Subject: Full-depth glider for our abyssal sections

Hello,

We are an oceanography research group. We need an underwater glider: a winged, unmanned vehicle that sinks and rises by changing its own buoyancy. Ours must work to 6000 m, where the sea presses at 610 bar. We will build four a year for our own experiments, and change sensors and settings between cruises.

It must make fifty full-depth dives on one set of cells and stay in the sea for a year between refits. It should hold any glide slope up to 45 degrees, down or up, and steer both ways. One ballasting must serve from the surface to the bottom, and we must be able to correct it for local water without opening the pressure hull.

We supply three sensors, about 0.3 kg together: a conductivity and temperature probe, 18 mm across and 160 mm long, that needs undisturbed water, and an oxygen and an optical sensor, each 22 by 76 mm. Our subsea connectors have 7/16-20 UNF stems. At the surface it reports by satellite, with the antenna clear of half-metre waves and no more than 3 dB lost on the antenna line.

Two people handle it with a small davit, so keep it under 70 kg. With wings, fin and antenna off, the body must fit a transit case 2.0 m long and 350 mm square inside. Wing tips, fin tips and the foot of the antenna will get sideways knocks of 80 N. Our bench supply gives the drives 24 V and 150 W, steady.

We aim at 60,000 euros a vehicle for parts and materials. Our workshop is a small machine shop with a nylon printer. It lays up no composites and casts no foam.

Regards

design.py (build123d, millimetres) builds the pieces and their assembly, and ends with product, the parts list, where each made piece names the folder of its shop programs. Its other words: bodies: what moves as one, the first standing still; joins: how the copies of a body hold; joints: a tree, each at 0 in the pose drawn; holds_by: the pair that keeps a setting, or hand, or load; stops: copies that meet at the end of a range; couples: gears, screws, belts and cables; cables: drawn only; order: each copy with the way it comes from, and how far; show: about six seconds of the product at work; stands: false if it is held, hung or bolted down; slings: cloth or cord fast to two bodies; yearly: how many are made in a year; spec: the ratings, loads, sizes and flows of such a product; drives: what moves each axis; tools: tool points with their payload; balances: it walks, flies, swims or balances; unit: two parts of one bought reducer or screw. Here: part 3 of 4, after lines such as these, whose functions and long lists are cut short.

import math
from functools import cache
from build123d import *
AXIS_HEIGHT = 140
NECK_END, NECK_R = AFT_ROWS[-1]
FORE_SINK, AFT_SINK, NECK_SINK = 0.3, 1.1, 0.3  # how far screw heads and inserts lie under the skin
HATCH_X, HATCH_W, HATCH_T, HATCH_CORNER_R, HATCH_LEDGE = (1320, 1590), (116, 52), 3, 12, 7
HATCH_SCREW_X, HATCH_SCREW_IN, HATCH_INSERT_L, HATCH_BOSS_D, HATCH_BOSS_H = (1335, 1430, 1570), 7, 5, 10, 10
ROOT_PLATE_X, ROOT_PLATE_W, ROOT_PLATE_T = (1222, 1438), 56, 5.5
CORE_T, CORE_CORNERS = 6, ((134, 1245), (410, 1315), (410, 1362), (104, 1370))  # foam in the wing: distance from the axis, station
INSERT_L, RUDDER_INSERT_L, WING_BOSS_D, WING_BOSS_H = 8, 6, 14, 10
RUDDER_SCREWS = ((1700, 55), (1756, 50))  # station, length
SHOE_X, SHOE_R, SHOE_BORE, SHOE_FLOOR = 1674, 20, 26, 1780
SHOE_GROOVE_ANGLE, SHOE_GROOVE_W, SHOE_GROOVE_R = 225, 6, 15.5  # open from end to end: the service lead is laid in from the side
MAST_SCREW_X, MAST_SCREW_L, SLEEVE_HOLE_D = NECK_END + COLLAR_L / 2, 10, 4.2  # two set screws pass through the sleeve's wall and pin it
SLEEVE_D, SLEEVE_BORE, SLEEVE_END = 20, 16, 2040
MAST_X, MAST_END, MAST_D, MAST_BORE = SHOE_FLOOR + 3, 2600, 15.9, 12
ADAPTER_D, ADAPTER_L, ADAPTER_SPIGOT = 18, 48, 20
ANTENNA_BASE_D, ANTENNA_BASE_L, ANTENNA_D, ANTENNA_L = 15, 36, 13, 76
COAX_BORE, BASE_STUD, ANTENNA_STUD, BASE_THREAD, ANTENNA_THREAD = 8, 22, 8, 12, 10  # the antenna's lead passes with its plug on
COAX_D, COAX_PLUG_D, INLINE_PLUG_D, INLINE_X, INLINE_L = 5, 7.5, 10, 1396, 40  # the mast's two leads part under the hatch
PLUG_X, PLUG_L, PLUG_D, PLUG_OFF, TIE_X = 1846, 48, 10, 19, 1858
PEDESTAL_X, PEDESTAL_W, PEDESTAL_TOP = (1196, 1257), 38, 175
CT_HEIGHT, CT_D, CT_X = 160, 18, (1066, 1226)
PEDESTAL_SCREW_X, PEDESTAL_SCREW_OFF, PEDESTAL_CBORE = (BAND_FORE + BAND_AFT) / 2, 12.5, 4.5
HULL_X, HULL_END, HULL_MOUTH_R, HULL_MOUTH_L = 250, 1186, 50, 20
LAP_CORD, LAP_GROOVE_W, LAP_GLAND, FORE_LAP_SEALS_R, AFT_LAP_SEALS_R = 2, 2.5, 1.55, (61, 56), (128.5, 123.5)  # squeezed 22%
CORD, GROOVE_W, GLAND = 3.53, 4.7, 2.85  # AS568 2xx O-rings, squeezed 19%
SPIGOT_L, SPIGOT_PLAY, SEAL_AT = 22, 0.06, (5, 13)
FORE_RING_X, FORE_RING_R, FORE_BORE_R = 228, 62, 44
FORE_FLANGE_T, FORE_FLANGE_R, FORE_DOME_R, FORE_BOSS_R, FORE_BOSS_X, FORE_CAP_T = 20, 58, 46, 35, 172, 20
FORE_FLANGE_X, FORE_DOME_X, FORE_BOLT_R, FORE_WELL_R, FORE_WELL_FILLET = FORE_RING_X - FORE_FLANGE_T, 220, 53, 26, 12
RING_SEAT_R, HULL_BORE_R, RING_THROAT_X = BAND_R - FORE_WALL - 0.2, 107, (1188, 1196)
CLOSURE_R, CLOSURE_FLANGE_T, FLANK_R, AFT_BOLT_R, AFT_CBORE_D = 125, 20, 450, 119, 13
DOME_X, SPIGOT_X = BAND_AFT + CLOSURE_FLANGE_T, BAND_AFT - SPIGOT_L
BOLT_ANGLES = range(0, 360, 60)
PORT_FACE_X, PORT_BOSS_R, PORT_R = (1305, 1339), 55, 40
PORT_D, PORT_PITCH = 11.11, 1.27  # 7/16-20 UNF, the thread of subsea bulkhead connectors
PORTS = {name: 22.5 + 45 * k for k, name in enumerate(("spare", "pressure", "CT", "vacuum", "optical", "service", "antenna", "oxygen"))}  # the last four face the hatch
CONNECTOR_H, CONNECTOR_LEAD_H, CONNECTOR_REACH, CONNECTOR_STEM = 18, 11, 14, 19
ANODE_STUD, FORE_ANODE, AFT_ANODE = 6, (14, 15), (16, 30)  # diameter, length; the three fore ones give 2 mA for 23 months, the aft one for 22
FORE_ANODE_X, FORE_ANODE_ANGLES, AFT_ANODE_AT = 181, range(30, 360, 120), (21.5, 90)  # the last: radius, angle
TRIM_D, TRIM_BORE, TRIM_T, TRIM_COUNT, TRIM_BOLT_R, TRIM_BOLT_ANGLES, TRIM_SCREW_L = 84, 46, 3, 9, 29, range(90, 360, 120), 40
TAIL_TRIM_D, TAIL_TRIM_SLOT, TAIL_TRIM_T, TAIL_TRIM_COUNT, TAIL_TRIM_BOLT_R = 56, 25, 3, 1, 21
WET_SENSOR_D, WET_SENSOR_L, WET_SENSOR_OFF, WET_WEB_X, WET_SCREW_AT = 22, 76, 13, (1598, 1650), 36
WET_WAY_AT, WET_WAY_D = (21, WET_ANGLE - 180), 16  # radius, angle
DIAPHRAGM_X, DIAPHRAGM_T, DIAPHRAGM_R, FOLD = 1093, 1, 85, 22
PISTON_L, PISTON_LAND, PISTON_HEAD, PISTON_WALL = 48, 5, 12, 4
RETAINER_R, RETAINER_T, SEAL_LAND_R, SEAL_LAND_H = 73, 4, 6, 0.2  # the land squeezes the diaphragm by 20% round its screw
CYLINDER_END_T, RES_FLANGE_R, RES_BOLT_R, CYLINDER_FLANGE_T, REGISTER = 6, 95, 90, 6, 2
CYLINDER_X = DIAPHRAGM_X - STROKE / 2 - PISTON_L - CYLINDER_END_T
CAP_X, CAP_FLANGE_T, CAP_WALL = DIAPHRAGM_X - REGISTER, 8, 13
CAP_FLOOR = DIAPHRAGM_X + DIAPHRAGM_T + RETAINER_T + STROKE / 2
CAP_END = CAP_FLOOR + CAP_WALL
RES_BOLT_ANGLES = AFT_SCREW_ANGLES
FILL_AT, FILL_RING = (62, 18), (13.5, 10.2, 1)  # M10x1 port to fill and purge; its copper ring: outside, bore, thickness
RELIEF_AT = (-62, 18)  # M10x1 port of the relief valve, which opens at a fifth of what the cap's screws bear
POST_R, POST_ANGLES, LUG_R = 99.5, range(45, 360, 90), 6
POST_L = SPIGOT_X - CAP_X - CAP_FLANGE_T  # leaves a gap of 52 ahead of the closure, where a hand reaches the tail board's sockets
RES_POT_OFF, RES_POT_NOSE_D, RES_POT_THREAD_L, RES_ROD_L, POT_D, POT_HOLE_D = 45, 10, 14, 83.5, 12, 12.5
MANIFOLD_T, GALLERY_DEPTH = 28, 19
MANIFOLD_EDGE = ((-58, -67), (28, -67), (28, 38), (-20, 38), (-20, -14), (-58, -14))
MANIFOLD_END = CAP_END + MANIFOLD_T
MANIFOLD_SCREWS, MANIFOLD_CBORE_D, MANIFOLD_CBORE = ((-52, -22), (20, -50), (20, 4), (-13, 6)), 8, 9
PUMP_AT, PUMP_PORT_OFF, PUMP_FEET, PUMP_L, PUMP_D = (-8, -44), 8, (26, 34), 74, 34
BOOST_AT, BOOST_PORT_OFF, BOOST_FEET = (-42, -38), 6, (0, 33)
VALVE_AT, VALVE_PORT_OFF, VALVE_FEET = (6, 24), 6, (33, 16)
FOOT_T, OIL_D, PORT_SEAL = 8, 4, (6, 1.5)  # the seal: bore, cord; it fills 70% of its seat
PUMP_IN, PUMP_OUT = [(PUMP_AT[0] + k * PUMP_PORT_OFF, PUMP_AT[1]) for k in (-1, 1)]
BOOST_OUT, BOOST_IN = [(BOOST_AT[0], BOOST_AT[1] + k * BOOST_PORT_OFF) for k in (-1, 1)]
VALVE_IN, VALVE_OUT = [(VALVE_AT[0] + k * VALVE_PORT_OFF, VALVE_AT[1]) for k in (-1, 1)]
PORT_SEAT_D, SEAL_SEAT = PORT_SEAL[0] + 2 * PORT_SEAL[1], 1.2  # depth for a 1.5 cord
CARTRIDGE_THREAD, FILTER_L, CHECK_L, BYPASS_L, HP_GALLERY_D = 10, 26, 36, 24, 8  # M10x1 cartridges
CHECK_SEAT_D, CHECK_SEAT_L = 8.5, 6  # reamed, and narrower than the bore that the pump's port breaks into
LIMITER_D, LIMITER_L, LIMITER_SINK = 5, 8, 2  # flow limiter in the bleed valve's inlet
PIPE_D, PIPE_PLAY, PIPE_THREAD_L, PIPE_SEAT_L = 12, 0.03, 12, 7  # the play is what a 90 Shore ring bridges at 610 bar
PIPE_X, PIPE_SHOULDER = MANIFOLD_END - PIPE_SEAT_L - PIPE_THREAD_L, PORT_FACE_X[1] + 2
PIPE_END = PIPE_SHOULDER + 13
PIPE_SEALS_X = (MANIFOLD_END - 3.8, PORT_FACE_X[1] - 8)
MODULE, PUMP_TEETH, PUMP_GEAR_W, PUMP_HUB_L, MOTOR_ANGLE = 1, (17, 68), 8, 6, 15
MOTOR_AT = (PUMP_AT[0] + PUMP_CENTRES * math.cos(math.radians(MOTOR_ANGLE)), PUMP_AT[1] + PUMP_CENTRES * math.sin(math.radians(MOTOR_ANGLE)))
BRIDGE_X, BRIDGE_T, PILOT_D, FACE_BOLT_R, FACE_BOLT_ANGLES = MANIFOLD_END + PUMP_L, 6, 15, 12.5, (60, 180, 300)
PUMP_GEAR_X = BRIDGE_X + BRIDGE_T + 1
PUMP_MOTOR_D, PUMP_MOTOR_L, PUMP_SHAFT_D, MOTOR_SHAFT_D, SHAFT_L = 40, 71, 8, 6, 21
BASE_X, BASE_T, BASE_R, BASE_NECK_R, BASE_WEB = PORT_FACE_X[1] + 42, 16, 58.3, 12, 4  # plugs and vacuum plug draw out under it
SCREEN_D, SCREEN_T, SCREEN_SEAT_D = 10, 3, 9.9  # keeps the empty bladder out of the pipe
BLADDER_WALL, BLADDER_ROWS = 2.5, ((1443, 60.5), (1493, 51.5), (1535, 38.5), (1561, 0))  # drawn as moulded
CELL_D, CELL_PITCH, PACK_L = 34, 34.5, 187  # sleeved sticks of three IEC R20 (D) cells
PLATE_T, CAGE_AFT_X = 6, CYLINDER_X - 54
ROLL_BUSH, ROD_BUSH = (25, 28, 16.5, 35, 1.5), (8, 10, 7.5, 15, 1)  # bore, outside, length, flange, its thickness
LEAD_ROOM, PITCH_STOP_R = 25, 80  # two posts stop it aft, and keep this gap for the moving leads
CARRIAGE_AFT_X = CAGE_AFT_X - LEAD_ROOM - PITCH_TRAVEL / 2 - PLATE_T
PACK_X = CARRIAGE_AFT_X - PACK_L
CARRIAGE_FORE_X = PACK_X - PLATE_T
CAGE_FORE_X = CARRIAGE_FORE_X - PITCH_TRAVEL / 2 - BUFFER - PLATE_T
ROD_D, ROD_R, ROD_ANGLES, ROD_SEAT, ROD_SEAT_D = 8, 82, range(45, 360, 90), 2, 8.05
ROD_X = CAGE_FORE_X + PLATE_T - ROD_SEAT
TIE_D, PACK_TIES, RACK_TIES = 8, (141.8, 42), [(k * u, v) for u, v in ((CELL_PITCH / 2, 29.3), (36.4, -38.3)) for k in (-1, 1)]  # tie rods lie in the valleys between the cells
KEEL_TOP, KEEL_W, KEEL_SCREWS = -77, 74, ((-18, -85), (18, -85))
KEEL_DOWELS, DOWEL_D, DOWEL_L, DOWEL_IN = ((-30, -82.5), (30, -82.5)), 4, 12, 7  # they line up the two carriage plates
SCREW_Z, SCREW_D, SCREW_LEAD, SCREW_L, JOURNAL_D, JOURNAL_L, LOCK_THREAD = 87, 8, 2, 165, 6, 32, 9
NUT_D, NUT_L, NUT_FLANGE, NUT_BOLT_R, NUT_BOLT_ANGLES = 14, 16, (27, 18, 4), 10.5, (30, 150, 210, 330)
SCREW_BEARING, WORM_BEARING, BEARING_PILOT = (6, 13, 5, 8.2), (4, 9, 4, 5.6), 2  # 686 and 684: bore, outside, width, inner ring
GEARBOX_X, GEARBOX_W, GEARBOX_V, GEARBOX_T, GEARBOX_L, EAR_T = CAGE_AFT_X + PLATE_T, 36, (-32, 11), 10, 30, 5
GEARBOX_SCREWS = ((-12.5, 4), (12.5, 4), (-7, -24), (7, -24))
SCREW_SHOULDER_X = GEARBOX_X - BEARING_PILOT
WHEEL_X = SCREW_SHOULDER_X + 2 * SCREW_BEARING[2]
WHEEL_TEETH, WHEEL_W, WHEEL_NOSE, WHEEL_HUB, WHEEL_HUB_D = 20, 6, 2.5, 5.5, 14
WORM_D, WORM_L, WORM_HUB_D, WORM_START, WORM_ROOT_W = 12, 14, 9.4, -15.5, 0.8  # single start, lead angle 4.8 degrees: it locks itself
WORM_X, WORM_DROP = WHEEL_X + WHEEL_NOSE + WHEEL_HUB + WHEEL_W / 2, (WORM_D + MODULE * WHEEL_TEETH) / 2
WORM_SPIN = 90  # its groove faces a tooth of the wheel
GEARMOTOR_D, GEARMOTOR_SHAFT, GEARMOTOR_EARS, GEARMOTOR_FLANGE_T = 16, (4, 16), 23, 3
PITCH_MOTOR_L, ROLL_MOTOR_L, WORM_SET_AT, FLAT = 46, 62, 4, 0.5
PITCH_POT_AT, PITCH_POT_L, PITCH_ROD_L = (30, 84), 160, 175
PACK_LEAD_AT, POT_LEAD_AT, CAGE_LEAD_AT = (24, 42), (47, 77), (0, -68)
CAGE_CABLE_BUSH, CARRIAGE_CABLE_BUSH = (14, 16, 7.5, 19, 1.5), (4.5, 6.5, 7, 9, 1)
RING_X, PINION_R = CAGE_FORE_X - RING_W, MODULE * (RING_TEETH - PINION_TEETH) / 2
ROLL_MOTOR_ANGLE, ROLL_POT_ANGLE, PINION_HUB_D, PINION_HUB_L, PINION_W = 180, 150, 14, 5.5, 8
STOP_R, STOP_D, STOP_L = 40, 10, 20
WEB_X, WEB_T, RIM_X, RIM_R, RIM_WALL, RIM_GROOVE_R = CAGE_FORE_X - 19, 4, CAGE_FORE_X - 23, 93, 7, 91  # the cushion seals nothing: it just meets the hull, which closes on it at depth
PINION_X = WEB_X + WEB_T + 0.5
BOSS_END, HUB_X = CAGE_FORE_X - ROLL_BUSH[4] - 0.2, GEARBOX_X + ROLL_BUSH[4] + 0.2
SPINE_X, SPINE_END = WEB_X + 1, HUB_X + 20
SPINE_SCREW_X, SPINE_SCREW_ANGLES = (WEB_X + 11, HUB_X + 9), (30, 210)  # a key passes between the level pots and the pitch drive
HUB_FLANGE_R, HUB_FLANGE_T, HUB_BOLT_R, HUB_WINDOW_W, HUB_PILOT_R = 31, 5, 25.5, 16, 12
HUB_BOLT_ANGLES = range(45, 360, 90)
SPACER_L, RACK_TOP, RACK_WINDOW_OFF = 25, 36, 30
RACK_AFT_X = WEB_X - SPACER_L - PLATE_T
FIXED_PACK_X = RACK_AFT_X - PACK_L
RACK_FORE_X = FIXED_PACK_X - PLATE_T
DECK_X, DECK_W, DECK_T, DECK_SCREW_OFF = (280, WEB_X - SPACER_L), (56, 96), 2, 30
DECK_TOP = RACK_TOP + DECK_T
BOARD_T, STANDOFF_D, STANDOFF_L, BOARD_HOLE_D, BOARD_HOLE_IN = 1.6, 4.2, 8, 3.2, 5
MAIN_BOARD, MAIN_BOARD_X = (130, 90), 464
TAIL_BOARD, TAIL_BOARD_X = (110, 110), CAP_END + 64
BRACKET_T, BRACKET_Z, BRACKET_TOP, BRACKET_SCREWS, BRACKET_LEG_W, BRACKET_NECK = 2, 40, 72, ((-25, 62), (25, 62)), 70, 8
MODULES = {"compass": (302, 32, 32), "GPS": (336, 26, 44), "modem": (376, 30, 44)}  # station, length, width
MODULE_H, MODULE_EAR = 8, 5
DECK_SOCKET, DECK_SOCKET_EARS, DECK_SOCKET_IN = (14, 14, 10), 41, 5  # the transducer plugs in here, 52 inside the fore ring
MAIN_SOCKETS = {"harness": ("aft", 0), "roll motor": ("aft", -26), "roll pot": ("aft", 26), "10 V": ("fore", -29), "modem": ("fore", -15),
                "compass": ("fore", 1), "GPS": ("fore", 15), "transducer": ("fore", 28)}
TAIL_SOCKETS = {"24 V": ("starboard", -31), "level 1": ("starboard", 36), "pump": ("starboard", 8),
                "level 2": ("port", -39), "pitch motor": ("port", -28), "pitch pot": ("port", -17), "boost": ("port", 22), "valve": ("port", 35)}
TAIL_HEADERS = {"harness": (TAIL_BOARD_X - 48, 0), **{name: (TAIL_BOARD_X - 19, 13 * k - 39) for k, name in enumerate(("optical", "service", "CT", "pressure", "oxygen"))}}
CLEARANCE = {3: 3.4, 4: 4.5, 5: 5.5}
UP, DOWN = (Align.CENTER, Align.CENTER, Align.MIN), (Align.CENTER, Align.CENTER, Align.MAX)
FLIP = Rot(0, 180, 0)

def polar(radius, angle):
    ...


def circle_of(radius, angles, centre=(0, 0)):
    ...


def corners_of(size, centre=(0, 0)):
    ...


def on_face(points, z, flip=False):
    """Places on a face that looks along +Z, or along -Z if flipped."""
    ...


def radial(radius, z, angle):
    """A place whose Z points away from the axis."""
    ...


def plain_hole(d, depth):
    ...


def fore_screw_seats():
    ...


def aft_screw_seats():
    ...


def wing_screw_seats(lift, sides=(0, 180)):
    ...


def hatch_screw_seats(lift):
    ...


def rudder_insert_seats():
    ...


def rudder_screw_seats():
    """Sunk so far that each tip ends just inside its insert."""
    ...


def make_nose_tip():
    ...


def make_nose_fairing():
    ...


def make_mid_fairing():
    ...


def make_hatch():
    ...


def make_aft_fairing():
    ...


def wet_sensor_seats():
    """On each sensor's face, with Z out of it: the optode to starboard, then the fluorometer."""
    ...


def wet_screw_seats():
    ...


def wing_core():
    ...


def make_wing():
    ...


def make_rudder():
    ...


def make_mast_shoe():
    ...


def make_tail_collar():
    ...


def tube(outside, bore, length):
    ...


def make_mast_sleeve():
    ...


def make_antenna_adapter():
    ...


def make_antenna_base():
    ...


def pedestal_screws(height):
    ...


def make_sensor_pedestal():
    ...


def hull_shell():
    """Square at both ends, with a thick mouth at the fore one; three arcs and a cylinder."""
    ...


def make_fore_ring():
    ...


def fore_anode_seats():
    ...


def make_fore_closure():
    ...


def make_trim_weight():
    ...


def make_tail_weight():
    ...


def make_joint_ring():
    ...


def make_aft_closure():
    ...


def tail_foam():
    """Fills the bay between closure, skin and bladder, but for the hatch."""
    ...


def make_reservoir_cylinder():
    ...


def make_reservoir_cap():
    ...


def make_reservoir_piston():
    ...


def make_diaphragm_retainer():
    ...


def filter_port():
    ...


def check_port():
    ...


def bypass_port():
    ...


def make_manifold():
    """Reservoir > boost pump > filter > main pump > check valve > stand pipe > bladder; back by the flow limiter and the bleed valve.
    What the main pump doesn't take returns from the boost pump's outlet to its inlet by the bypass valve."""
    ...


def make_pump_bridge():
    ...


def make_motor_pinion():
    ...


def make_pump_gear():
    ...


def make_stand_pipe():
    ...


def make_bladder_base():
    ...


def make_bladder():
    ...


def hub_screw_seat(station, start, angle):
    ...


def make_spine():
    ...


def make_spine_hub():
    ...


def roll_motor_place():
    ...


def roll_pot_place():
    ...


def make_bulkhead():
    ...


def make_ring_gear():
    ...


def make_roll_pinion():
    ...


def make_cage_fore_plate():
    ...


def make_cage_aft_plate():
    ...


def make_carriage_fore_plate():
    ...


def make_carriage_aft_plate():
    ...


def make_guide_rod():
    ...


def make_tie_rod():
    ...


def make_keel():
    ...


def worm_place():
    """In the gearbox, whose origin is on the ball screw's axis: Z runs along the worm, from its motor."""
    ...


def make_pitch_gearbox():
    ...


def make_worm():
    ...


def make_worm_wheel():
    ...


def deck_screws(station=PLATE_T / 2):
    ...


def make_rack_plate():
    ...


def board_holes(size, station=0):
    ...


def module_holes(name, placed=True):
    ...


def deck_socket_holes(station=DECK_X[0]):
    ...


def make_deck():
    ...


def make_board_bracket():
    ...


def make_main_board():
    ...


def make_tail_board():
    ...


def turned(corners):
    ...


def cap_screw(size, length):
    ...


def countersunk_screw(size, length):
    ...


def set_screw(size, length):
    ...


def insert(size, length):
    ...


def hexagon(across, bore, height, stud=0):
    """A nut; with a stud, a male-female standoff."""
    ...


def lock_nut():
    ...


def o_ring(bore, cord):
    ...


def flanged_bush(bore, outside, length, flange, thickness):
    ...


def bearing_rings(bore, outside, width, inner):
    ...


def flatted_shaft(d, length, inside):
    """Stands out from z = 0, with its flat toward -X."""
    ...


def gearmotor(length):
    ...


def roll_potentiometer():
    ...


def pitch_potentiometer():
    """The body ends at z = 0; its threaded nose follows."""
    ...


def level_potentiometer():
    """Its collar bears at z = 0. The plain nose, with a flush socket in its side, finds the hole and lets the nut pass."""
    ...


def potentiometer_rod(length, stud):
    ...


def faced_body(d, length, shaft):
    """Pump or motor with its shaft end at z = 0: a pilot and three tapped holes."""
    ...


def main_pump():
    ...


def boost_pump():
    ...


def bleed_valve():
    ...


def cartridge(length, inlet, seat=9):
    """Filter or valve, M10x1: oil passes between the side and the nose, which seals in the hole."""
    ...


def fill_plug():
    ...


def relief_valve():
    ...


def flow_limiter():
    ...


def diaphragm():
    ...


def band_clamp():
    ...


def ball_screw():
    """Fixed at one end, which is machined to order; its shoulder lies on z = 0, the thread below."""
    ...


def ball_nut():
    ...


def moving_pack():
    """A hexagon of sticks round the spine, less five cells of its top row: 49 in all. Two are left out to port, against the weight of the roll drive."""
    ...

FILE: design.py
def fixed_pack():
    """Two rows of three sticks, and two sticks under them."""
    low = (1 + math.sqrt(3)) / 2 * CELL_PITCH
    with BuildPart() as pack:
        with BuildSketch():
            Rectangle(2 * CELL_PITCH + 6, CELL_PITCH + 6)
            Rectangle(CELL_PITCH + 6, low + 3, align=(Align.CENTER, Align.MAX))
            with GridLocations(CELL_PITCH, CELL_PITCH, 3, 2):
                Circle(CELL_D / 2)
            with Locations(*corners_of((CELL_PITCH, 0), (0, -low))):
                Circle(CELL_D / 2)
        extrude(amount=PACK_L)
    return pack.part


def module(name):
    _, length, width = MODULES[name]
    with BuildPart() as unit:
        Box(length, width, MODULE_H, align=UP)
        with Locations((0, MAIN_SOCKETS[name][1], MODULE_H)):  # socket
            Box(8, 8, 5, align=UP)
        with BuildSketch():
            SlotOverall(width + 4 * MODULE_EAR, 2 * MODULE_EAR, rotation=90)
            with Locations(*module_holes(name, placed=False)):
                Circle(CLEARANCE[3] / 2, mode=Mode.SUBTRACT)
        extrude(amount=2)
    return unit.part


def deck_socket():
    """Hangs under the deck, whose fore end is x = 0."""
    with BuildPart() as socket:
        Box(*DECK_SOCKET, align=(Align.MIN, Align.CENTER, Align.MAX))
        with BuildSketch():
            with Locations((DECK_SOCKET_IN, 0)):
                SlotCenterToCenter(DECK_SOCKET_EARS, 8, rotation=90)
            with Locations(*deck_socket_holes(0)):
                Circle(3 / 2, mode=Mode.SUBTRACT)
        extrude(amount=-4)
    return socket.part


def ported(body, height):
    """A sensor, connector or plug on a 7/16-20 stem, with its own face seal."""
    return turned([(0, -CONNECTOR_STEM), (PORT_D / 2, -CONNECTOR_STEM, 0.8), (PORT_D / 2, 0), (body / 2, 0), (body / 2, height, body / 14), (0, height)])


def bulkhead_connector():
    with BuildPart() as connector:
        add(ported(18, CONNECTOR_H))
        with Locations(radial(0, CONNECTOR_LEAD_H, 0)):  # mated right-angle plug
            Cylinder(4.5, CONNECTOR_REACH, align=UP)
    return connector.part


def inline_plug(d):
    return turned([(0, 0), (d / 2, 0, 1.2), (d / 2, INLINE_L, 1.2), (0, INLINE_L)])


def transducer():
    return turned([(0, -CONNECTOR_STEM), (PORT_D / 2, -CONNECTOR_STEM, 0.8), (PORT_D / 2, 0), (15, 0), (15, 8), (22, 8), (22, 44), (13, 53, "arc"), (0, 56)])


def anode(d, length):
    return turned([(0, -ANODE_STUD), (2, -ANODE_STUD, 0.5), (2, 0), (d / 2, 0), (d / 2, length, 1), (0, length)])


def ct_sensor():
    length = CT_X[1] - CT_X[0]
    with BuildPart() as sensor:
        Cylinder(CT_D / 2, length, align=UP)
        with Locations(FLIP):  # guard
            plain_hole(CT_D - 4, 100)
        with Locations(*[radial(0, z, 0) for z in (35, 57, 79)]):
            Hole(4)
        with Locations(radial(CT_D / 2, 92, 90)):
            plain_hole(8, 4)
        with Locations((0, 0, 6)):  # conductivity cell
            add(tube(7, 4, 95))
    return sensor.part

def wet_sensor():
    """Its face lies at z = 0."""
    return turned([(0, -WET_SENSOR_L), (WET_SENSOR_D / 2, -WET_SENSOR_L, 3), (WET_SENSOR_D / 2, 0, 1), (0, 0)])


def antenna():
    return turned([(0, -ANTENNA_STUD), (ANTENNA_THREAD / 2, -ANTENNA_STUD, 0.6), (ANTENNA_THREAD / 2, 0), (ANTENNA_D / 2, 0), (ANTENNA_D / 2, ANTENNA_L - ANTENNA_D / 2), (4.6, ANTENNA_L - 1.9, "arc"), (0, ANTENNA_L)])


def service_plug():
    return turned([(0, 0), (3, 0), (PLUG_D / 2, 8), (PLUG_D / 2, PLUG_L - 12), (4, PLUG_L - 10), (4, PLUG_L, 1.5), (0, PLUG_L)])


def plug_tie():
    with BuildPart() as tie:
        with BuildSketch():
            for grow, mode in ((1.2, Mode.ADD), (0, Mode.SUBTRACT)):
                Circle(SLEEVE_D / 2 + grow, mode=mode)
                with Locations((-PLUG_OFF, 0)):
                    Circle(PLUG_D / 2 + grow, mode=mode)
                if grow:
                    Rectangle(PLUG_OFF, 5, align=(Align.MAX, Align.CENTER))
        extrude(amount=5)
    return tie.part


# ================================================================ the vehicle
AXIS = Location(Plane((0, 0, AXIS_HEIGHT), x_dir=(0, 1, 0), z_dir=(1, 0, 0)))


def at(station, u=0, v=0):
    return AXIS * Pos(u, v, station)


def aft_of(station, points=((0, 0),)):
    """Places on a face that looks aft."""
    return [AXIS * place for place in on_face(points, station)]


def fore_of(station, points=((0, 0),)):
    return [AXIS * place for place in on_face(points, station, flip=True)]


def level(station, height, v=0):
    return Pos(station, v, AXIS_HEIGHT + height)


def on_flat(shaft_d, z, length, angle=180):
    """A set screw whose tip bears on the shaft's flat."""
    return radial(shaft_d / 2 - FLAT + length, z, angle)


def port(name):
    """X is the way that its plug points: down at the hatch from the lower ports, outward from the others."""
    return at(PORT_FACE_X[1], *polar(PORT_R, PORTS[name])) * Rot(0, 0, 270 if PORTS[name] > 180 else PORTS[name])


def lane(name, radius):
    """Straight under this port, so far from the axis."""
    across = polar(PORT_R, PORTS[name])[0]
    return across, -math.sqrt(radius**2 - across**2)


MAIN_BOARD_Z, TAIL_BOARD_Z = RACK_TOP + STANDOFF_L, BRACKET_Z + STANDOFF_L
CONNECTORS, INLINE_R = ("oxygen", "CT", "optical", "spare", "service"), 68
PUMP_SPIN, MOTOR_SPIN = Rot(0, 0, MOTOR_ANGLE + 180 / PUMP_TEETH[1]), Rot(0, 0, MOTOR_ANGLE + 180)
GEARBOX = at(GEARBOX_X, 0, SCREW_Z)
WORM = GEARBOX * worm_place()
PITCH_MOTOR = WORM * Pos(0, 0, -GEARBOX_W / 2)
ROLL_MOTOR, ROLL_POT = at(WEB_X) * roll_motor_place(), at(WEB_X) * roll_pot_place()
PINION_ON_SHAFT = Pos(0, 0, PINION_X - WEB_X + PINION_HUB_L + PINION_W) * FLIP
RODS, RES_POTS = circle_of(ROD_R, ROD_ANGLES), circle_of(RES_POT_OFF, (0, 180))
CARRIAGE_END = CARRIAGE_AFT_X + PLATE_T
TRIM_X, ANTENNA_X = FORE_BOSS_X - TRIM_COUNT * TRIM_T, MAST_END + ADAPTER_L + ANTENNA_BASE_L
PITCH_STOPS = circle_of(PITCH_STOP_R, (0, 180))
COAX_WAY, SERVICE_WAY = [circle_of(3.5, [WET_WAY_AT[1] + turn], polar(*WET_WAY_AT))[0] for turn in (-90, 90)]

if __name__ == "__main__":
    wing, core, pinion, guide_rod, tie_rod, rack_plate = make_wing(), wing_core(), make_roll_pinion(), make_guide_rod(), make_tie_rod(), make_rack_plate()
    aft_seal, fore_seal, rim_seal = [o_ring(round(2 * r), CORD) for r in (HULL_BORE_R - GLAND, FORE_BORE_R - GLAND, RIM_GROOVE_R)]
    trim_weight, tail_weight, pitch_stop = make_trim_weight(), make_tail_weight(), tube(STOP_D, 5, LEAD_ROOM)
    dowel = turned([(0, -DOWEL_IN), (DOWEL_D / 2, -DOWEL_IN, 0.4), (DOWEL_D / 2, DOWEL_L - DOWEL_IN, 0.4), (0, DOWEL_L - DOWEL_IN)])
    lap_seal = lambda radius: o_ring(2 * radius - LAP_CORD, LAP_CORD)
    port_seal, pipe_seal = o_ring(*PORT_SEAL), o_ring(PIPE_D - 2.4, 1.5)
    standoff, spacer, post = tube(STANDOFF_D, 3, STANDOFF_L), tube(8, 4.3, SPACER_L), hexagon(8, 5, POST_L, stud=8)
    roll_bush, rod_bush, connector, sensor = flanged_bush(*ROLL_BUSH), flanged_bush(*ROD_BUSH), bulkhead_connector(), wet_sensor()
    (screw_inner, screw_outer), (worm_inner, worm_outer) = bearing_rings(*SCREW_BEARING), bearing_rings(*WORM_BEARING)
    small_shaft, level_pot, level_rod, pot_nut = flatted_shaft(*GEARMOTOR_SHAFT, 11), level_potentiometer(), potentiometer_rod(RES_ROD_L, 7), hexagon(17, POT_D, 4)
    clinch_nut = turned([(1.5, -0.9), (STANDOFF_D / 2, -0.9), (STANDOFF_D / 2, 0), (3.15, 0), (3.15, 1.5), (1.5, 1.5)])
    assembly = Compound(children=[
        # pressure hull
        at(HULL_X) * hull_shell(),  # Hull barrel-1
        at(HULL_X - LAP_GLAND / 2) * lap_seal(FORE_LAP_SEALS_R[0]),  # Fore lap seal-1
        at(HULL_X - LAP_GLAND / 2) * lap_seal(FORE_LAP_SEALS_R[1]),  # Fore inner lap seal-1
        at(HULL_END + LAP_GLAND / 2) * lap_seal(AFT_LAP_SEALS_R[0]),  # Aft lap seal-1
        at(HULL_END + LAP_GLAND / 2) * lap_seal(AFT_LAP_SEALS_R[1]),  # Aft inner lap seal-1
        at(HULL_END) * make_joint_ring(),  # Joint ring-1
        at(FORE_RING_X) * make_fore_ring(),  # Fore ring-1
        at(FORE_BOSS_X) * make_fore_closure(),  # Fore closure-1
        at(SPIGOT_X) * make_aft_closure(),  # Aft closure-1
        *[at(FORE_RING_X + SPIGOT_L - x) * fore_seal for x in SEAL_AT],  # Fore seal
        *[at(SPIGOT_X + x) * aft_seal for x in SEAL_AT],  # Aft seal
        *[p * cap_screw(4, 30) for p in fore_of(FORE_FLANGE_X, circle_of(FORE_BOLT_R, BOLT_ANGLES))],  # Fore closure screw
        *[p * cap_screw(5, 30) for p in aft_of(DOME_X, circle_of(AFT_BOLT_R, BOLT_ANGLES))],  # Aft closure screw
        at(FORE_BOSS_X) * FLIP * transducer(),  # Transducer-1
        *[port(name) * connector for name in CONNECTORS],  # Bulkhead connector
        port("antenna") * connector,  # Coax connector-1
        port("pressure") * ported(20, 20),  # Pressure sensor-1
        port("vacuum") * ported(16, 10),  # Vacuum plug-1
        *[at(FORE_BOSS_X) * p * anode(*FORE_ANODE) for p in fore_anode_seats()],  # Anode
        at(PORT_FACE_X[1], *polar(*AFT_ANODE_AT)) * anode(*AFT_ANODE),  # Aft anode-1
        *[at(FORE_BOSS_X - k * TRIM_T) * trim_weight for k in range(1, TRIM_COUNT + 1)],  # Trim weight
        *[p * cap_screw(4, TRIM_SCREW_L) for p in fore_of(TRIM_X, circle_of(TRIM_BOLT_R, TRIM_BOLT_ANGLES))],  # Trim screw
        *[at(PORT_FACE_X[1] + k * TAIL_TRIM_T) * tail_weight for k in range(TAIL_TRIM_COUNT)],  # Tail weight
        *[p * cap_screw(4, 10) for p in aft_of(PORT_FACE_X[1] + TAIL_TRIM_COUNT * TAIL_TRIM_T, circle_of(TAIL_TRIM_BOLT_R, (0, 180)))],  # Tail weight screw
        # skin
        AXIS * make_nose_tip(),  # Nose tip-1
        AXIS * make_nose_fairing(),  # Nose fairing-1
        AXIS * make_mid_fairing(),  # Mid fairing-1
        *[AXIS * p * countersunk_screw(4, 12) for p in fore_screw_seats()],  # Fore fairing screw
        AXIS * make_aft_fairing(),  # Aft fairing-1
        *[AXIS * p * countersunk_screw(4, 16) for p in aft_screw_seats()],  # Aft fairing screw
        AXIS * tail_foam(),  # Tail foam-1
        AXIS * make_hatch(),  # Hatch-1
        *[AXIS * p * insert(4, HATCH_INSERT_L) for p in hatch_screw_seats(-HATCH_T - NECK_SINK)],  # Hatch insert
        *[AXIS * p * countersunk_screw(4, 8) for p in hatch_screw_seats(-FORE_SINK)],  # Hatch screw
        *[AXIS * p * insert(5, INSERT_L) for p in wing_screw_seats(-0.5)],  # Wing insert
        *[AXIS * p * insert(5, RUDDER_INSERT_L) for p in rudder_insert_seats()],  # Rudder insert
        *[AXIS * Rot(0, 0, a) * wing for a in (0, 180)],  # Wing
        *[AXIS * Rot(0, 0, a) * Rot(90, 0, 0) * Pos(0, 0, -CORE_T / 2) * core for a in (0, 180)],  # Wing core
        *[AXIS * p * countersunk_screw(5, 14) for p in wing_screw_seats(ROOT_PLATE_T - FORE_SINK)],  # Wing screw
        AXIS * make_rudder(),  # Rudder-1
        AXIS * rudder_screw_seats()[0] * countersunk_screw(5, RUDDER_SCREWS[0][1]),  # Fore rudder screw-1
        AXIS * rudder_screw_seats()[1] * countersunk_screw(5, RUDDER_SCREWS[1][1]),  # Aft rudder screw-1
        AXIS * make_sensor_pedestal(),  # Sensor pedestal-1
        *[AXIS * p * cap_screw(4, 40) for p in pedestal_screws(PEDESTAL_TOP - PEDESTAL_CBORE)],  # Pedestal screw
        at(CT_X[0], 0, CT_HEIGHT) * ct_sensor(),  # CT sensor-1
        AXIS * wet_sensor_seats()[0] * sensor,  # Oxygen sensor-1
        AXIS * wet_sensor_seats()[1] * sensor,  # Optical sensor-1
        *[AXIS * p * insert(4, INSERT_L) for p in wet_screw_seats()],  # Sensor insert
        *[AXIS * p * set_screw(4, 12) for p in wet_screw_seats()],  # Sensor set screw
        # mast
        at(SHOE_X) * make_mast_shoe(),  # Mast shoe-1
        at(NECK_END) * make_tail_collar(),  # Tail collar-1
        *[AXIS * radial(MAST_D / 2 + MAST_SCREW_L, MAST_SCREW_X, a) * set_screw(4, MAST_SCREW_L) for a in (90, 270)],  # Mast set screw
        at(MAST_X) * make_mast_sleeve(),  # Mast sleeve-1
        at(MAST_X) * tube(MAST_D, MAST_BORE, MAST_END - MAST_X),  # Mast-1
        at(MAST_END) * make_antenna_adapter(),  # Antenna adapter-1
        at(MAST_END + ADAPTER_L) * make_antenna_base(),  # Antenna base-1
        at(ANTENNA_X) * antenna(),  # Antenna-1
        at(INLINE_X, *lane("antenna", INLINE_R)) * inline_plug(COAX_PLUG_D),  # Coax plug-1
        at(INLINE_X, *lane("service", INLINE_R)) * inline_plug(INLINE_PLUG_D),  # Service lead plug-1
        at(PLUG_X, *polar(PLUG_OFF, SHOE_GROOVE_ANGLE)) * service_plug(),  # Service plug-1
        at(TIE_X) * Rot(0, 0, SHOE_GROOVE_ANGLE - 180) * plug_tie(),  # Plug tie-1
        # reservoir
        at(CYLINDER_X) * make_reservoir_cylinder(),  # Reservoir cylinder-1
        at(CAP_X) * make_reservoir_cap(),  # Reservoir cap-1
        *[p * cap_screw(4, 12) for p in fore_of(CAP_X - CYLINDER_FLANGE_T, circle_of(RES_BOLT_R, RES_BOLT_ANGLES))],  # Reservoir screw
        at(CAP_END, *FILL_AT) * tube(*FILL_RING),  # Fill plug ring-1
        at(CAP_END + FILL_RING[2], *FILL_AT) * fill_plug(),  # Fill plug-1
        at(CAP_END, *RELIEF_AT) * relief_valve(),  # Relief valve-1
        at(DIAPHRAGM_X) * make_reservoir_piston(),  # Reservoir piston-1
        at(DIAPHRAGM_X) * insert(5, INSERT_L),  # Piston insert-1
        at(DIAPHRAGM_X) * diaphragm(),  # Diaphragm-1
        at(DIAPHRAGM_X + DIAPHRAGM_T) * make_diaphragm_retainer(),  # Diaphragm retainer-1
        at(DIAPHRAGM_X + DIAPHRAGM_T + RETAINER_T) * countersunk_screw(5, 12),  # Retainer screw-1
        *[p * level_pot for p in aft_of(CYLINDER_X + CYLINDER_END_T, RES_POTS)],  # Level pot
        *[p * level_rod for p in aft_of(DIAPHRAGM_X - PISTON_HEAD, RES_POTS)],  # Level pot rod
        *[p * pot_nut for p in fore_of(CYLINDER_X, RES_POTS)],  # Level pot nut
        *[p * post for p in aft_of(SPIGOT_X - POST_L, circle_of(POST_R, POST_ANGLES))],  # Frame post
        *[p * cap_screw(5, 16) for p in fore_of(CAP_X, circle_of(POST_R, POST_ANGLES))],  # Post screw
        # pumps and valves
        at(CAP_END) * make_manifold(),  # Manifold-1
        *[p * port_seal for p in aft_of(CAP_END + SEAL_SEAT / 2, [BOOST_IN, VALVE_OUT]) + aft_of(MANIFOLD_END - SEAL_SEAT / 2, [BOOST_IN, BOOST_OUT, PUMP_IN, PUMP_OUT, VALVE_IN, VALVE_OUT])],  # Port seal
        *[p * cap_screw(4, 25) for p in aft_of(MANIFOLD_END - MANIFOLD_CBORE, MANIFOLD_SCREWS)],  # Manifold screw
        at(CAP_END) * filter_port() * cartridge(FILTER_L - 0.5, BOOST_OUT[0] - MANIFOLD_EDGE[0][0]),  # Filter-1
        at(CAP_END) * check_port() * cartridge(CHECK_L - 0.5, PUMP_OUT[1] - MANIFOLD_EDGE[0][1], CHECK_SEAT_D),  # Check valve-1
        at(CAP_END) * bypass_port() * cartridge(BYPASS_L - 0.5, MANIFOLD_EDGE[-1][1] - BOOST_IN[1]),  # Bypass valve-1
        at(MANIFOLD_END - LIMITER_SINK, *VALVE_IN) * flow_limiter(),  # Flow limiter-1
        at(MANIFOLD_END, *BOOST_AT) * boost_pump(),  # Boost pump-1
        at(MANIFOLD_END, *VALVE_AT) * bleed_valve(),  # Bleed valve-1
        at(MANIFOLD_END, *PUMP_AT) * main_pump(),  # Main pump-1
        at(BRIDGE_X, *PUMP_AT) * PUMP_SPIN * flatted_shaft(PUMP_SHAFT_D, SHAFT_L, 29),  # Main pump shaft-1
        *[p * cap_screw(4, 16) for p in aft_of(MANIFOLD_END + FOOT_T, corners_of(PUMP_FEET, PUMP_AT) + corners_of(BOOST_FEET, BOOST_AT) + corners_of(VALVE_FEET, VALVE_AT))],  # Foot screw
        at(BRIDGE_X) * make_pump_bridge(),  # Pump bridge-1
        at(BRIDGE_X, *MOTOR_AT) * faced_body(PUMP_MOTOR_D, PUMP_MOTOR_L, MOTOR_SHAFT_D),  # Pump motor-1
        at(BRIDGE_X, *MOTOR_AT) * MOTOR_SPIN * flatted_shaft(MOTOR_SHAFT_D, SHAFT_L, 29),  # Pump motor shaft-1
        *[p * countersunk_screw(3, 12) for centre in (MOTOR_AT, PUMP_AT) for p in aft_of(BRIDGE_X + BRIDGE_T, circle_of(FACE_BOLT_R, FACE_BOLT_ANGLES, centre))],  # Bridge screw
        at(PUMP_GEAR_X, *PUMP_AT) * PUMP_SPIN * make_pump_gear(),  # Pump gear-1
        at(PUMP_GEAR_X, *MOTOR_AT) * MOTOR_SPIN * make_motor_pinion(),  # Motor pinion-1
        at(PUMP_GEAR_X, *PUMP_AT) * PUMP_SPIN * on_flat(PUMP_SHAFT_D, PUMP_GEAR_W + PUMP_HUB_L / 2, 5) * set_screw(3, 5),  # Set screw-1
        at(PUMP_GEAR_X, *MOTOR_AT) * MOTOR_SPIN * on_flat(MOTOR_SHAFT_D, PUMP_GEAR_W + PUMP_HUB_L / 2, 5) * set_screw(3, 5),  # Set screw-2
        at(PIPE_X) * make_stand_pipe(),  # Stand pipe-1
        *[at(x) * pipe_seal for x in PIPE_SEALS_X],  # Pipe seal
        at(PORT_FACE_X[1] + SEAL_SEAT / 2) * o_ring(PIPE_D, 1.5),  # Base seal-1
        at(PORT_FACE_X[1]) * make_bladder_base(),  # Bladder base-1
        at(BASE_X + BASE_WEB) * turned([(0, -SCREEN_T), (SCREEN_D / 2, -SCREEN_T, 0.3), (SCREEN_D / 2, 0), (0, 0)]),  # Bladder screen-1
        at(BASE_X + 1) * make_bladder(),  # Bladder-1
        at(BASE_X + 3) * Rot(0, 0, 270) * band_clamp(),  # Bladder clamp-1
        level(CAP_END, BRACKET_Z) * make_board_bracket(),  # Board bracket-1
        *[p * cap_screw(4, 8) for p in aft_of(CAP_END + BRACKET_T, BRACKET_SCREWS)],  # Bracket screw
        *[level(x, BRACKET_Z, v) * standoff for x, v in board_holes(TAIL_BOARD, TAIL_BOARD_X)],  # Standoff
        level(TAIL_BOARD_X, TAIL_BOARD_Z) * make_tail_board(),  # Tail board-1
        *[level(x, TAIL_BOARD_Z + BOARD_T, v) * cap_screw(3, 6) for x, v in board_holes(TAIL_BOARD, TAIL_BOARD_X)],  # Board screw
        # spine and roll drive
        at(SPINE_X) * make_spine(),  # Spine-1
        at(HUB_X) * make_spine_hub(),  # Spine hub-1
        *[p * cap_screw(4, 10) for p in fore_of(CYLINDER_X - HUB_FLANGE_T, circle_of(HUB_BOLT_R, HUB_BOLT_ANGLES))],  # Hub screw
        *[AXIS * hub_screw_seat(x, 0, a) * countersunk_screw(4, 10) for x in SPINE_SCREW_X for a in SPINE_SCREW_ANGLES],  # Spine screw
        at(RIM_X) * make_bulkhead(),  # Bulkhead-1
        at(WEB_X) * rim_seal,  # Bulkhead cushion-1
        at(WEB_X + WEB_T, 0, STOP_R) * tube(STOP_D, 5, STOP_L),  # Roll stop-1
        at(WEB_X, 0, STOP_R) * FLIP * cap_screw(5, 12),  # Stop screw-1
        ROLL_MOTOR * gearmotor(ROLL_MOTOR_L),  # Roll motor-1
        ROLL_MOTOR * Rot(0, 0, 180) * small_shaft,  # Roll motor shaft-1
        *[ROLL_MOTOR * p * cap_screw(3, 6) for p in on_face(corners_of((0, GEARMOTOR_EARS)), -GEARMOTOR_FLANGE_T, flip=True)],  # Roll motor screw
        ROLL_POT * roll_potentiometer(),  # Roll pot-1
        ROLL_POT * Rot(0, 0, 180) * small_shaft,  # Roll pot shaft-1
        *[p * PINION_ON_SHAFT * pinion for p in (ROLL_MOTOR, ROLL_POT)],  # Roll pinion
        *[p * PINION_ON_SHAFT * on_flat(GEARMOTOR_SHAFT[0], PINION_W + PINION_HUB_L / 2, 5) * set_screw(3, 5) for p in (ROLL_MOTOR, ROLL_POT)],  # Set screw
        # roll cage
        at(RING_X) * make_ring_gear(),  # Ring gear-1
        at(CAGE_FORE_X) * make_cage_fore_plate(),  # Cage fore plate-1
        at(CAGE_AFT_X) * make_cage_aft_plate(),  # Cage aft plate-1
        *[p * roll_bush for p in fore_of(CAGE_FORE_X) + aft_of(GEARBOX_X)],  # Roll bush
        at(GEARBOX_X, *CAGE_LEAD_AT) * flanged_bush(*CAGE_CABLE_BUSH),  # Cage cable bush-1
        *[p * guide_rod for p in aft_of(ROD_X, RODS)],  # Guide rod
        *[p * countersunk_screw(4, 25) for p in fore_of(RING_X, RODS)],  # Ring gear screw
        *[p * cap_screw(4, 16) for p in aft_of(GEARBOX_X, RODS)],  # Rod screw
        *[p * pitch_stop for p in fore_of(CAGE_AFT_X, PITCH_STOPS)],  # Pitch stop
        *[p * cap_screw(5, 12) for p in aft_of(GEARBOX_X, PITCH_STOPS)],  # Stop screw
        # pitch drive
        GEARBOX * make_pitch_gearbox(),  # Pitch gearbox-1
        *[p * countersunk_screw(4, 16) for p in fore_of(CAGE_AFT_X, [(u, SCREW_Z + v) for u, v in GEARBOX_SCREWS])],  # Gearbox screw
        at(SCREW_SHOULDER_X, 0, SCREW_Z) * ball_screw(),  # Ball screw-1
        at(CARRIAGE_END, 0, SCREW_Z) * ball_nut(),  # Ball nut-1
        *[p * cap_screw(3, 10) for p in aft_of(CARRIAGE_END + NUT_FLANGE[2], circle_of(NUT_BOLT_R, NUT_BOLT_ANGLES, (0, SCREW_Z)))],  # Ball nut screw
        *[at(SCREW_SHOULDER_X + k * SCREW_BEARING[2], 0, SCREW_Z) * screw_inner for k in (0, 1)],  # Screw bearing inner
        *[at(SCREW_SHOULDER_X + k * SCREW_BEARING[2], 0, SCREW_Z) * screw_outer for k in (0, 1)],  # Screw bearing outer
        at(WHEEL_X, 0, SCREW_Z) * make_worm_wheel(),  # Worm wheel-1
        at(WHEEL_X, 0, SCREW_Z) * on_flat(JOURNAL_D, WHEEL_NOSE + WHEEL_HUB / 2, 5, angle=90) * set_screw(3, 5),  # Set screw-5
        at(WORM_X + WHEEL_W / 2, 0, SCREW_Z) * lock_nut(),  # Lock nut-1
        WORM * Rot(0, 0, WORM_SPIN) * make_worm(),  # Worm-1
        WORM * Rot(0, 0, WORM_SPIN) * on_flat(GEARMOTOR_SHAFT[0], WORM_START + WORM_SET_AT, 3) * set_screw(2.5, 3),  # Worm set screw-1
        WORM * Pos(0, 0, GEARBOX_W / 2 - WORM_BEARING[2]) * worm_inner,  # Worm bearing inner-1
        WORM * Pos(0, 0, GEARBOX_W / 2 - WORM_BEARING[2]) * worm_outer,  # Worm bearing outer-1
        PITCH_MOTOR * gearmotor(PITCH_MOTOR_L),  # Pitch motor-1
        PITCH_MOTOR * Rot(0, 0, WORM_SPIN) * small_shaft,  # Pitch motor shaft-1
        *[PITCH_MOTOR * p * cap_screw(3, 8) for p in on_face(corners_of((0, GEARMOTOR_EARS)), -GEARMOTOR_FLANGE_T, flip=True)],  # Pitch motor screw
        at(CARRIAGE_AFT_X, *PITCH_POT_AT) * pitch_potentiometer(),  # Pitch pot-1
        at(CAGE_AFT_X, *PITCH_POT_AT) * potentiometer_rod(PITCH_ROD_L, 10),  # Pitch pot rod-1
        at(GEARBOX_X, *PITCH_POT_AT) * hexagon(5.5, 3, 2.4),  # Pitch pot nut-1
        # carriage
        at(CARRIAGE_FORE_X) * make_carriage_fore_plate(),  # Carriage fore plate-1
        at(CARRIAGE_AFT_X) * make_carriage_aft_plate(),  # Carriage aft plate-1
        *[p * rod_bush for p in fore_of(CARRIAGE_FORE_X, RODS) + aft_of(CARRIAGE_END, RODS)],  # Rod bush
        at(CARRIAGE_END, *POT_LEAD_AT) * flanged_bush(*CARRIAGE_CABLE_BUSH),  # Carriage cable bush-1
        *[p * tie_rod for p in aft_of(PACK_X, corners_of(PACK_TIES))],  # Tie rod

        *[p * cap_screw(4, 16) for p in fore_of(CARRIAGE_FORE_X, corners_of(PACK_TIES)) + aft_of(CARRIAGE_END, corners_of(PACK_TIES))],  # Tie screw
        at(PACK_X) * moving_pack(),  # Moving pack-1
        at(PACK_X) * make_keel(),  # Keel-1
        *[p * dowel for p in fore_of(PACK_X, KEEL_DOWELS) + aft_of(CARRIAGE_AFT_X, KEEL_DOWELS)],  # Keel dowel
        *[p * cap_screw(5, 16) for p in fore_of(CARRIAGE_FORE_X, KEEL_SCREWS) + aft_of(CARRIAGE_END, KEEL_SCREWS)],  # Keel screw
        # nose bay
        *[p * spacer for p in aft_of(WEB_X - SPACER_L, RACK_TIES)],  # Spacer
        *[at(x) * rack_plate for x in (RACK_AFT_X, RACK_FORE_X)],  # Rack plate
        *[p * tie_rod for p in aft_of(FIXED_PACK_X, RACK_TIES)],  # Tie rod
        *[p * countersunk_screw(4, 45) for p in aft_of(WEB_X + WEB_T, RACK_TIES)],  # Rack screw
        *[p * cap_screw(4, 16) for p in fore_of(RACK_FORE_X, RACK_TIES)],  # Tie screw
        at(FIXED_PACK_X) * fixed_pack(),  # Fixed pack-1
        level(DECK_X[0], RACK_TOP) * make_deck(),  # Deck-1
        *[at(x) * p * Pos(0, 0, DECK_T) * cap_screw(3, 8) for x in (RACK_AFT_X, RACK_FORE_X) for p in deck_screws()],  # Deck screw
        *[level(x, RACK_TOP, v) * standoff for x, v in board_holes(MAIN_BOARD, MAIN_BOARD_X)],  # Standoff
        level(MAIN_BOARD_X, MAIN_BOARD_Z) * make_main_board(),  # Main board-1
        *[level(x, MAIN_BOARD_Z + BOARD_T, v) * cap_screw(3, 6) for x, v in board_holes(MAIN_BOARD, MAIN_BOARD_X)],  # Board screw
        level(MODULES["compass"][0], DECK_TOP) * module("compass"),  # Compass-1
        level(MODULES["GPS"][0], DECK_TOP) * module("GPS"),  # GPS receiver-1
        level(MODULES["modem"][0], DECK_TOP) * module("modem"),  # Satellite modem-1
        *[level(x, DECK_TOP + 2, v) * cap_screw(3, 6) for name in MODULES for x, v in module_holes(name)],  # Module screw
        *[level(x, RACK_TOP, v) * FLIP * clinch_nut for name in MODULES for x, v in module_holes(name)],  # Clinch nut
        level(DECK_X[0], RACK_TOP) * deck_socket(),  # Deck socket-1
        *[level(x, DECK_TOP, v) * cap_screw(3, 6) for x, v in deck_socket_holes()],  # Module screw
    ])


# ================================================================ product
def copies(name, first, last=None):
    """Name-1 to Name-first, or Name-first to Name-last."""
    return [f"{name}-{k}" for k in (range(first, last + 1) if last else range(1, first + 1))]


def put(what, way=None, travel=40, **more):
    step = {"put": what if isinstance(what, list) else [what], **more}
    return {**step, "from": [round(v, 4) for v in way], "travel": travel} if way else step


def each_along(names, places, travel=30):
    """One step a copy, each along the Z of its own place."""
    return [put(name, tuple(Plane(AXIS * place).z_dir), travel) for name, place in zip(names, places)]


def group(name, *steps):
    return {"group": name, "steps": list(steps)}


def made(material, finish, **more):
    return {"material": material, "finish": finish, **more}


def unit(name, finish, grams, material="aluminium", *threads):
    return {"bought": name, "finish": finish, "material": material, "grams": grams, **({"threads": list(threads)} if threads else {})}


def thread(male, d, pitch, first, last, u=0, v=0):
    return {"male": male, "d": d, "pitch": pitch, "from": [u, v, first], "to": [u, v, last]}


def a4(name, finish="stainless steel"):
    return {"bought": name, "material": "stainless steel 316", "finish": finish}


def seal(name):
    return {"bought": name, "material": "rubber NBR", "finish": "black rubber"}


def point(station, u=0, v=0):
    return [round(station, 3), round(u, 3), round(AXIS_HEIGHT + v, 3)]


def lead(d, *corners, bend=40, finish="black rubber"):
    """A cable round corners (station, starboard, up) with the widest bends that fit, up to this radius. A body's name holds for the corners after it."""
    body, bodies, points = "frame", [], []
    for corner in corners:
        if isinstance(corner, str):
            body = corner
        else:
            bodies.append(body)
            points.append(Vector(point(*corner)))
    legs = [b - a for a, b in zip(points, points[1:])]
    turns = [0] + [math.tan(math.radians(a.get_angle(b)) / 2) for a, b in zip(legs, legs[1:])] + [0]
    through = [(bodies[0], points[0], legs[0])]
    for k in range(1, len(legs)):
        reach = turns[k] * min(bend, *[0.97 * legs[j].length / (turns[j] + turns[j + 1]) for j in (k - 1, k)])
        through += [(bodies[k], points[k] - legs[k - 1].normalized() * reach, legs[k - 1]), (bodies[k], points[k] + legs[k].normalized() * reach, legs[k])]
    through.append((bodies[-1], points[-1], legs[-1]))
    kept = [s for s, after in zip(through, through[1:]) if (s[1] - after[1]).length > 2] + through[-1:]
    return {"d": d, "finish": finish, "through": [[b, [round(v, 2) for v in p], [round(v, 3) for v in way.normalized()]] for b, p, way in [through[0]] + [s for s in kept if s is not through[0]]]}


def about(angle, *rows):
    """Corners (station, radius) at one angle round the axis."""
    return [(x, *polar(r, angle)) for x, r in rows]


def socket(board, name, run):
    """The last two corners of a lead: this far outside its socket, and in it."""
    sockets, size, station, height = (MAIN_SOCKETS, MAIN_BOARD, MAIN_BOARD_X, MAIN_BOARD_Z) if board == "main" else (TAIL_SOCKETS, TAIL_BOARD, TAIL_BOARD_X, TAIL_BOARD_Z)
    edge, along = sockets[name]
    way = 1 if edge in ("aft", "starboard") else -1
    spots = [(station + way * (size[0] / 2 + out), along) if edge in ("fore", "aft") else (station + along, way * (size[1] / 2 + out)) for out in (run, -3)]
    return [(x, u, height + BOARD_T + 3) for x, u in spots]


def header(name, run):
    """The last two corners of a lead: this far above its top-entry socket, and in it."""
    return [(*TAIL_HEADERS[name], TAIL_BOARD_Z + BOARD_T + up) for up in (3 + run, 3)]


def past_reservoir(angle, name, run):
    """From ahead of the cylinder, between the lugs of its cap, to a socket of the tail board."""
    outside, inside = socket("tail", name, run)
    return [*about(angle, (CYLINDER_X - 9, LANE_R), (CAP_X + 18, LANE_R)), (outside[0] - 22, *outside[1:]), outside, inside]


def from_plug(name, radius):
    """Down from a lower port's plug, and round toward the tail at this radius."""
    plug, (across, up) = PORT_FACE_X[1] + CONNECTOR_LEAD_H, polar(PORT_R, PORTS[name])
    return [(plug, across, up - CONNECTOR_REACH), (plug, *lane(name, radius))]


def under_bladder(*angles):
    """Between bladder and hatch, at one angle for each of the bladder's rows."""
    return [(x + 1, *polar(r + 4, angle)) for (x, r), angle in zip(BLADDER_ROWS, angles)]


def to_wet_sensor(name, seat, angles, *round_tip):
    back = [(seat * Pos(0, 0, -WET_SENSOR_L - run)).position for run in (12, 0)]
    return lead(4, *from_plug(name, 66), (BASE_X + 8, *lane(name, 65)), *under_bladder(*angles), *[(x, *polar(r, angle)) for x, r, angle in round_tip], *[(p.Z, p.X, p.Y) for p in back])


def from_inline_plug(name, angles, *round_tip):
    """Aft from its plug under the hatch, and up the port side behind the bladder."""
    end = INLINE_X + INLINE_L
    return [(end, *lane(name, INLINE_R)), (end + 8, *lane(name, INLINE_R)), *under_bladder(0, *angles)[1:], *[(x, *polar(r, angle)) for x, r, angle in round_tip]]


def from_port(name):
    """Up the closure's floor, clear of the pump gears, and forward over the tail board."""
    stem, (_, across) = about(PORTS[name], (PORT_FACE_X[1] - CONNECTOR_STEM, PORT_R), (1290, PORT_R)), TAIL_HEADERS[name]
    return lead(3, *stem, (1274, across, 66), (1244, across, 76), *header(name, 22))


def from_module(name):
    inside = socket("main", name, 0)[1]
    return lead(3, (MODULES[name][0] + 4, *inside[1:]), inside, finish="grey rubber")


AFT, FORE, ABOVE, BELOW, STARBOARD, PORTSIDE = (1, 0, 0), (-1, 0, 0), (0, 0, 1), (0, 0, -1), (0, 1, 0), (0, -1, 0)
LANE_R, HARNESS_WAY, SPINE_COAX_WAY, FORK_WAY = 102, (-3, -2), (3.6, 2.5), (-8.2, 5.6)
SPINE_SCREW_WAYS = [radial(0, 0, a) for a in SPINE_SCREW_ANGLES]
INSERTS = copies("Wing insert", 8) + copies("Rudder insert", 2) + copies("Sensor insert", 2) + copies("Hatch insert", 6)
LIME, BLACK, HARD, ALLOY = "#9bf01e paint", "#14161a paint", "#2b2f33 anodised aluminium", "anodised aluminium"
AL6061, AL7075, AL5052, LAMINATE = "aluminium 6061-T6", "aluminium 7075-T6", "aluminium 5052-H32", "phenolic laminate"
STEM = thread(True, PORT_D, PORT_PITCH, 0, -CONNECTOR_STEM)
FACE_THREADS = lambda top: [thread(False, 3, 0.5, top, top - 8, u, v) for u, v in circle_of(FACE_BOLT_R, FACE_BOLT_ANGLES)]
ROLL_DRIVE, PITCH_DRIVE = "planetary gear motor 16 mm, 24 V 0.2 A, 850:1, 13 rpm, 0.55 N m", "planetary gear motor 16 mm, 24 V 0.25 A, 3.7:1, 3000 rpm, 0.01 N m"
PUMP_MOTOR, PUMP = "brushed DC motor 40 mm, 24 V 6 A 150 W, 6900 rpm, 0.18 N m", "axial piston micro pump, 45 mm3 a turn, 1000 bar"
BALL_SCREW = "ball screw and nut 8 x 2, thread 165 long, one end machined, 1.3 kN"
ROLL_SENSOR, PITCH_SENSOR, LEVEL_SENSOR = "three-turn potentiometer 20 mm, 10k, M8 bush", "linear potentiometer 12 mm, stroke 130, 10k", "linear potentiometer, M12 bush with collar, side socket, stroke 75, 10k"

MADE = {
    **dict.fromkeys(("Joint ring", "Aft closure", "Fore ring", "Fore closure", "Ring gear"), made(AL7075, HARD)),
    **dict.fromkeys(("Nose tip", "Nose fairing", "Mid fairing", "Aft fairing"), made("PA12", LIME)),
    **dict.fromkeys(("Wing", "Rudder", "Sensor pedestal"), made("PA12", BLACK)),
    "Mast shoe": made("acetal (POM)", "#c4dcea plastic"),
    "Tail collar": made("acetal (POM)", "black plastic"),
    "Mast sleeve": made(AL6061, "#8d9ca3 anodised aluminium"),
    "Antenna adapter": made(LAMINATE, "black plastic", threads=[thread(False, BASE_THREAD, 1, ADAPTER_L, ADAPTER_L - BASE_STUD - 2)]),
    "Antenna base": made("brass C360", "brass", threads=[thread(True, BASE_THREAD, 1, -2, -BASE_STUD)]),
    **dict.fromkeys(("Diaphragm retainer", "Pump bridge", "Spine", "Spine hub", "Bulkhead", "Cage fore plate", "Cage aft plate", "Pitch gearbox",
                     "Carriage fore plate", "Carriage aft plate", "Tie rod", "Rack plate"), made(AL6061, ALLOY)),
    "Reservoir cap": made(AL6061, ALLOY, threads=[thread(False, 10, 1, CAP_FLOOR - CAP_X, CAP_END - CAP_X, *spot) for spot in (FILL_AT, RELIEF_AT)]),
    "Reservoir cylinder": made(AL6061, ALLOY),
    "Reservoir piston": made("HDPE", "white plastic"),
    "Manifold": made(AL7075, ALLOY, threads=[thread(False, 10, 1, MANIFOLD_T - PIPE_SEAT_L, MANIFOLD_T - PIPE_SEAT_L - PIPE_THREAD_L)]),
    "Stand pipe": made("stainless steel 316", "stainless steel", threads=[thread(True, 10, 1, 0.5, PIPE_THREAD_L - 1.5), thread(True, 10, 1, PIPE_SHOULDER + 1.5 - PIPE_X, PIPE_END - PIPE_X)]),
    "Bladder base": made(AL7075, HARD, threads=[thread(False, 10, 1, 4, PIPE_END - PORT_FACE_X[1] + 2)]),
    "Bladder": made("rubber NBR", "black rubber"),
    **dict.fromkeys(("Pump gear", "Motor pinion", "Worm"), made("alloy steel 42CrMo4", "blackened steel")),
    **dict.fromkeys(("Roll pinion", "Keel"), made("brass C360", "brass")),
    **dict.fromkeys(("Trim weight", "Tail weight"), made("stainless steel 316", "dark grey paint")),  # the paint keeps them from wasting the anodes
    "Worm wheel": made("phosphor bronze", "bronze"),
    "Guide rod": made("stainless steel 303", "stainless steel"),
    **dict.fromkeys(("Deck", "Board bracket"), made(AL5052, ALLOY)),
    **dict.fromkeys(("Main board", "Tail board"), made("FR4", "green plastic")),
    "Hatch": made("PA12", LIME),
}
BOUGHT = {
    # The maker winds no hulls and casts no foam: a composites firm and a flotation firm supply them, to size and pressure tested.
    "Hull barrel": unit("filament-wound carbon-epoxy pressure shell, 2:1 hoop to axial, glass-ply ends, polyurethane coat, for 610 bar, type-tested to 690", "black plastic", 17130, "carbon-epoxy"),  # 1.55 g/cm3
    "Tail foam": unit("syntactic flotation ring, glass microspheres in epoxy, 0.58 g/cm3, for 6000 m", "white plastic", 1180, "syntactic epoxy"),
    "Wing core": unit("syntactic flotation sheet 6 mm, glass microspheres in epoxy, 0.58 g/cm3, for 6000 m", "white plastic", 89, "syntactic epoxy"),
    "Mast": unit("pultruded glass-fibre tube 15.9 x 12, 817 long", "#cfe6ee plastic", 133, "glass-fibre epoxy"),
    "Fore lap seal": seal("ORING 120x2"), "Fore inner lap seal": seal("ORING 110x2"), "Aft lap seal": seal("ORING 255x2"), "Aft inner lap seal": seal("ORING 245x2"),
    "Fore seal": seal("ORING 82x3.53"), "Aft seal": seal("ORING 208x3.53"), "Bulkhead cushion": seal("ORING 182x3.53"),
    "Port seal": seal("ORING 6x1.5"), "Pipe seal": seal("ORING 9.6x1.5"), "Base seal": seal("ORING 12x1.5"),  # 90 Shore
    "Fore closure screw": a4("ISO4762 M4x30"), "Aft closure screw": a4("ISO4762 M5x30"), "Pedestal screw": a4("ISO4762 M4x40", "blackened steel"),
    "Fore fairing screw": a4("ISO10642 M4x12"), "Aft fairing screw": a4("ISO10642 M4x16", "blackened steel"), "Hatch screw": a4("ISO10642 M4x8"), "Wing screw": a4("ISO10642 M5x14", "blackened steel"),
    "Fore rudder screw": a4("ISO10642 M5x55", "blackened steel"), "Aft rudder screw": a4("ISO10642 M5x50", "blackened steel"),
    "Sensor set screw": a4("ISO4026 M4x12"), "Mast set screw": a4(f"ISO4026 M4x{MAST_SCREW_L}"), "Set screw": a4("ISO4026 M3x5"), "Worm set screw": a4("ISO4026 M2.5x3"),
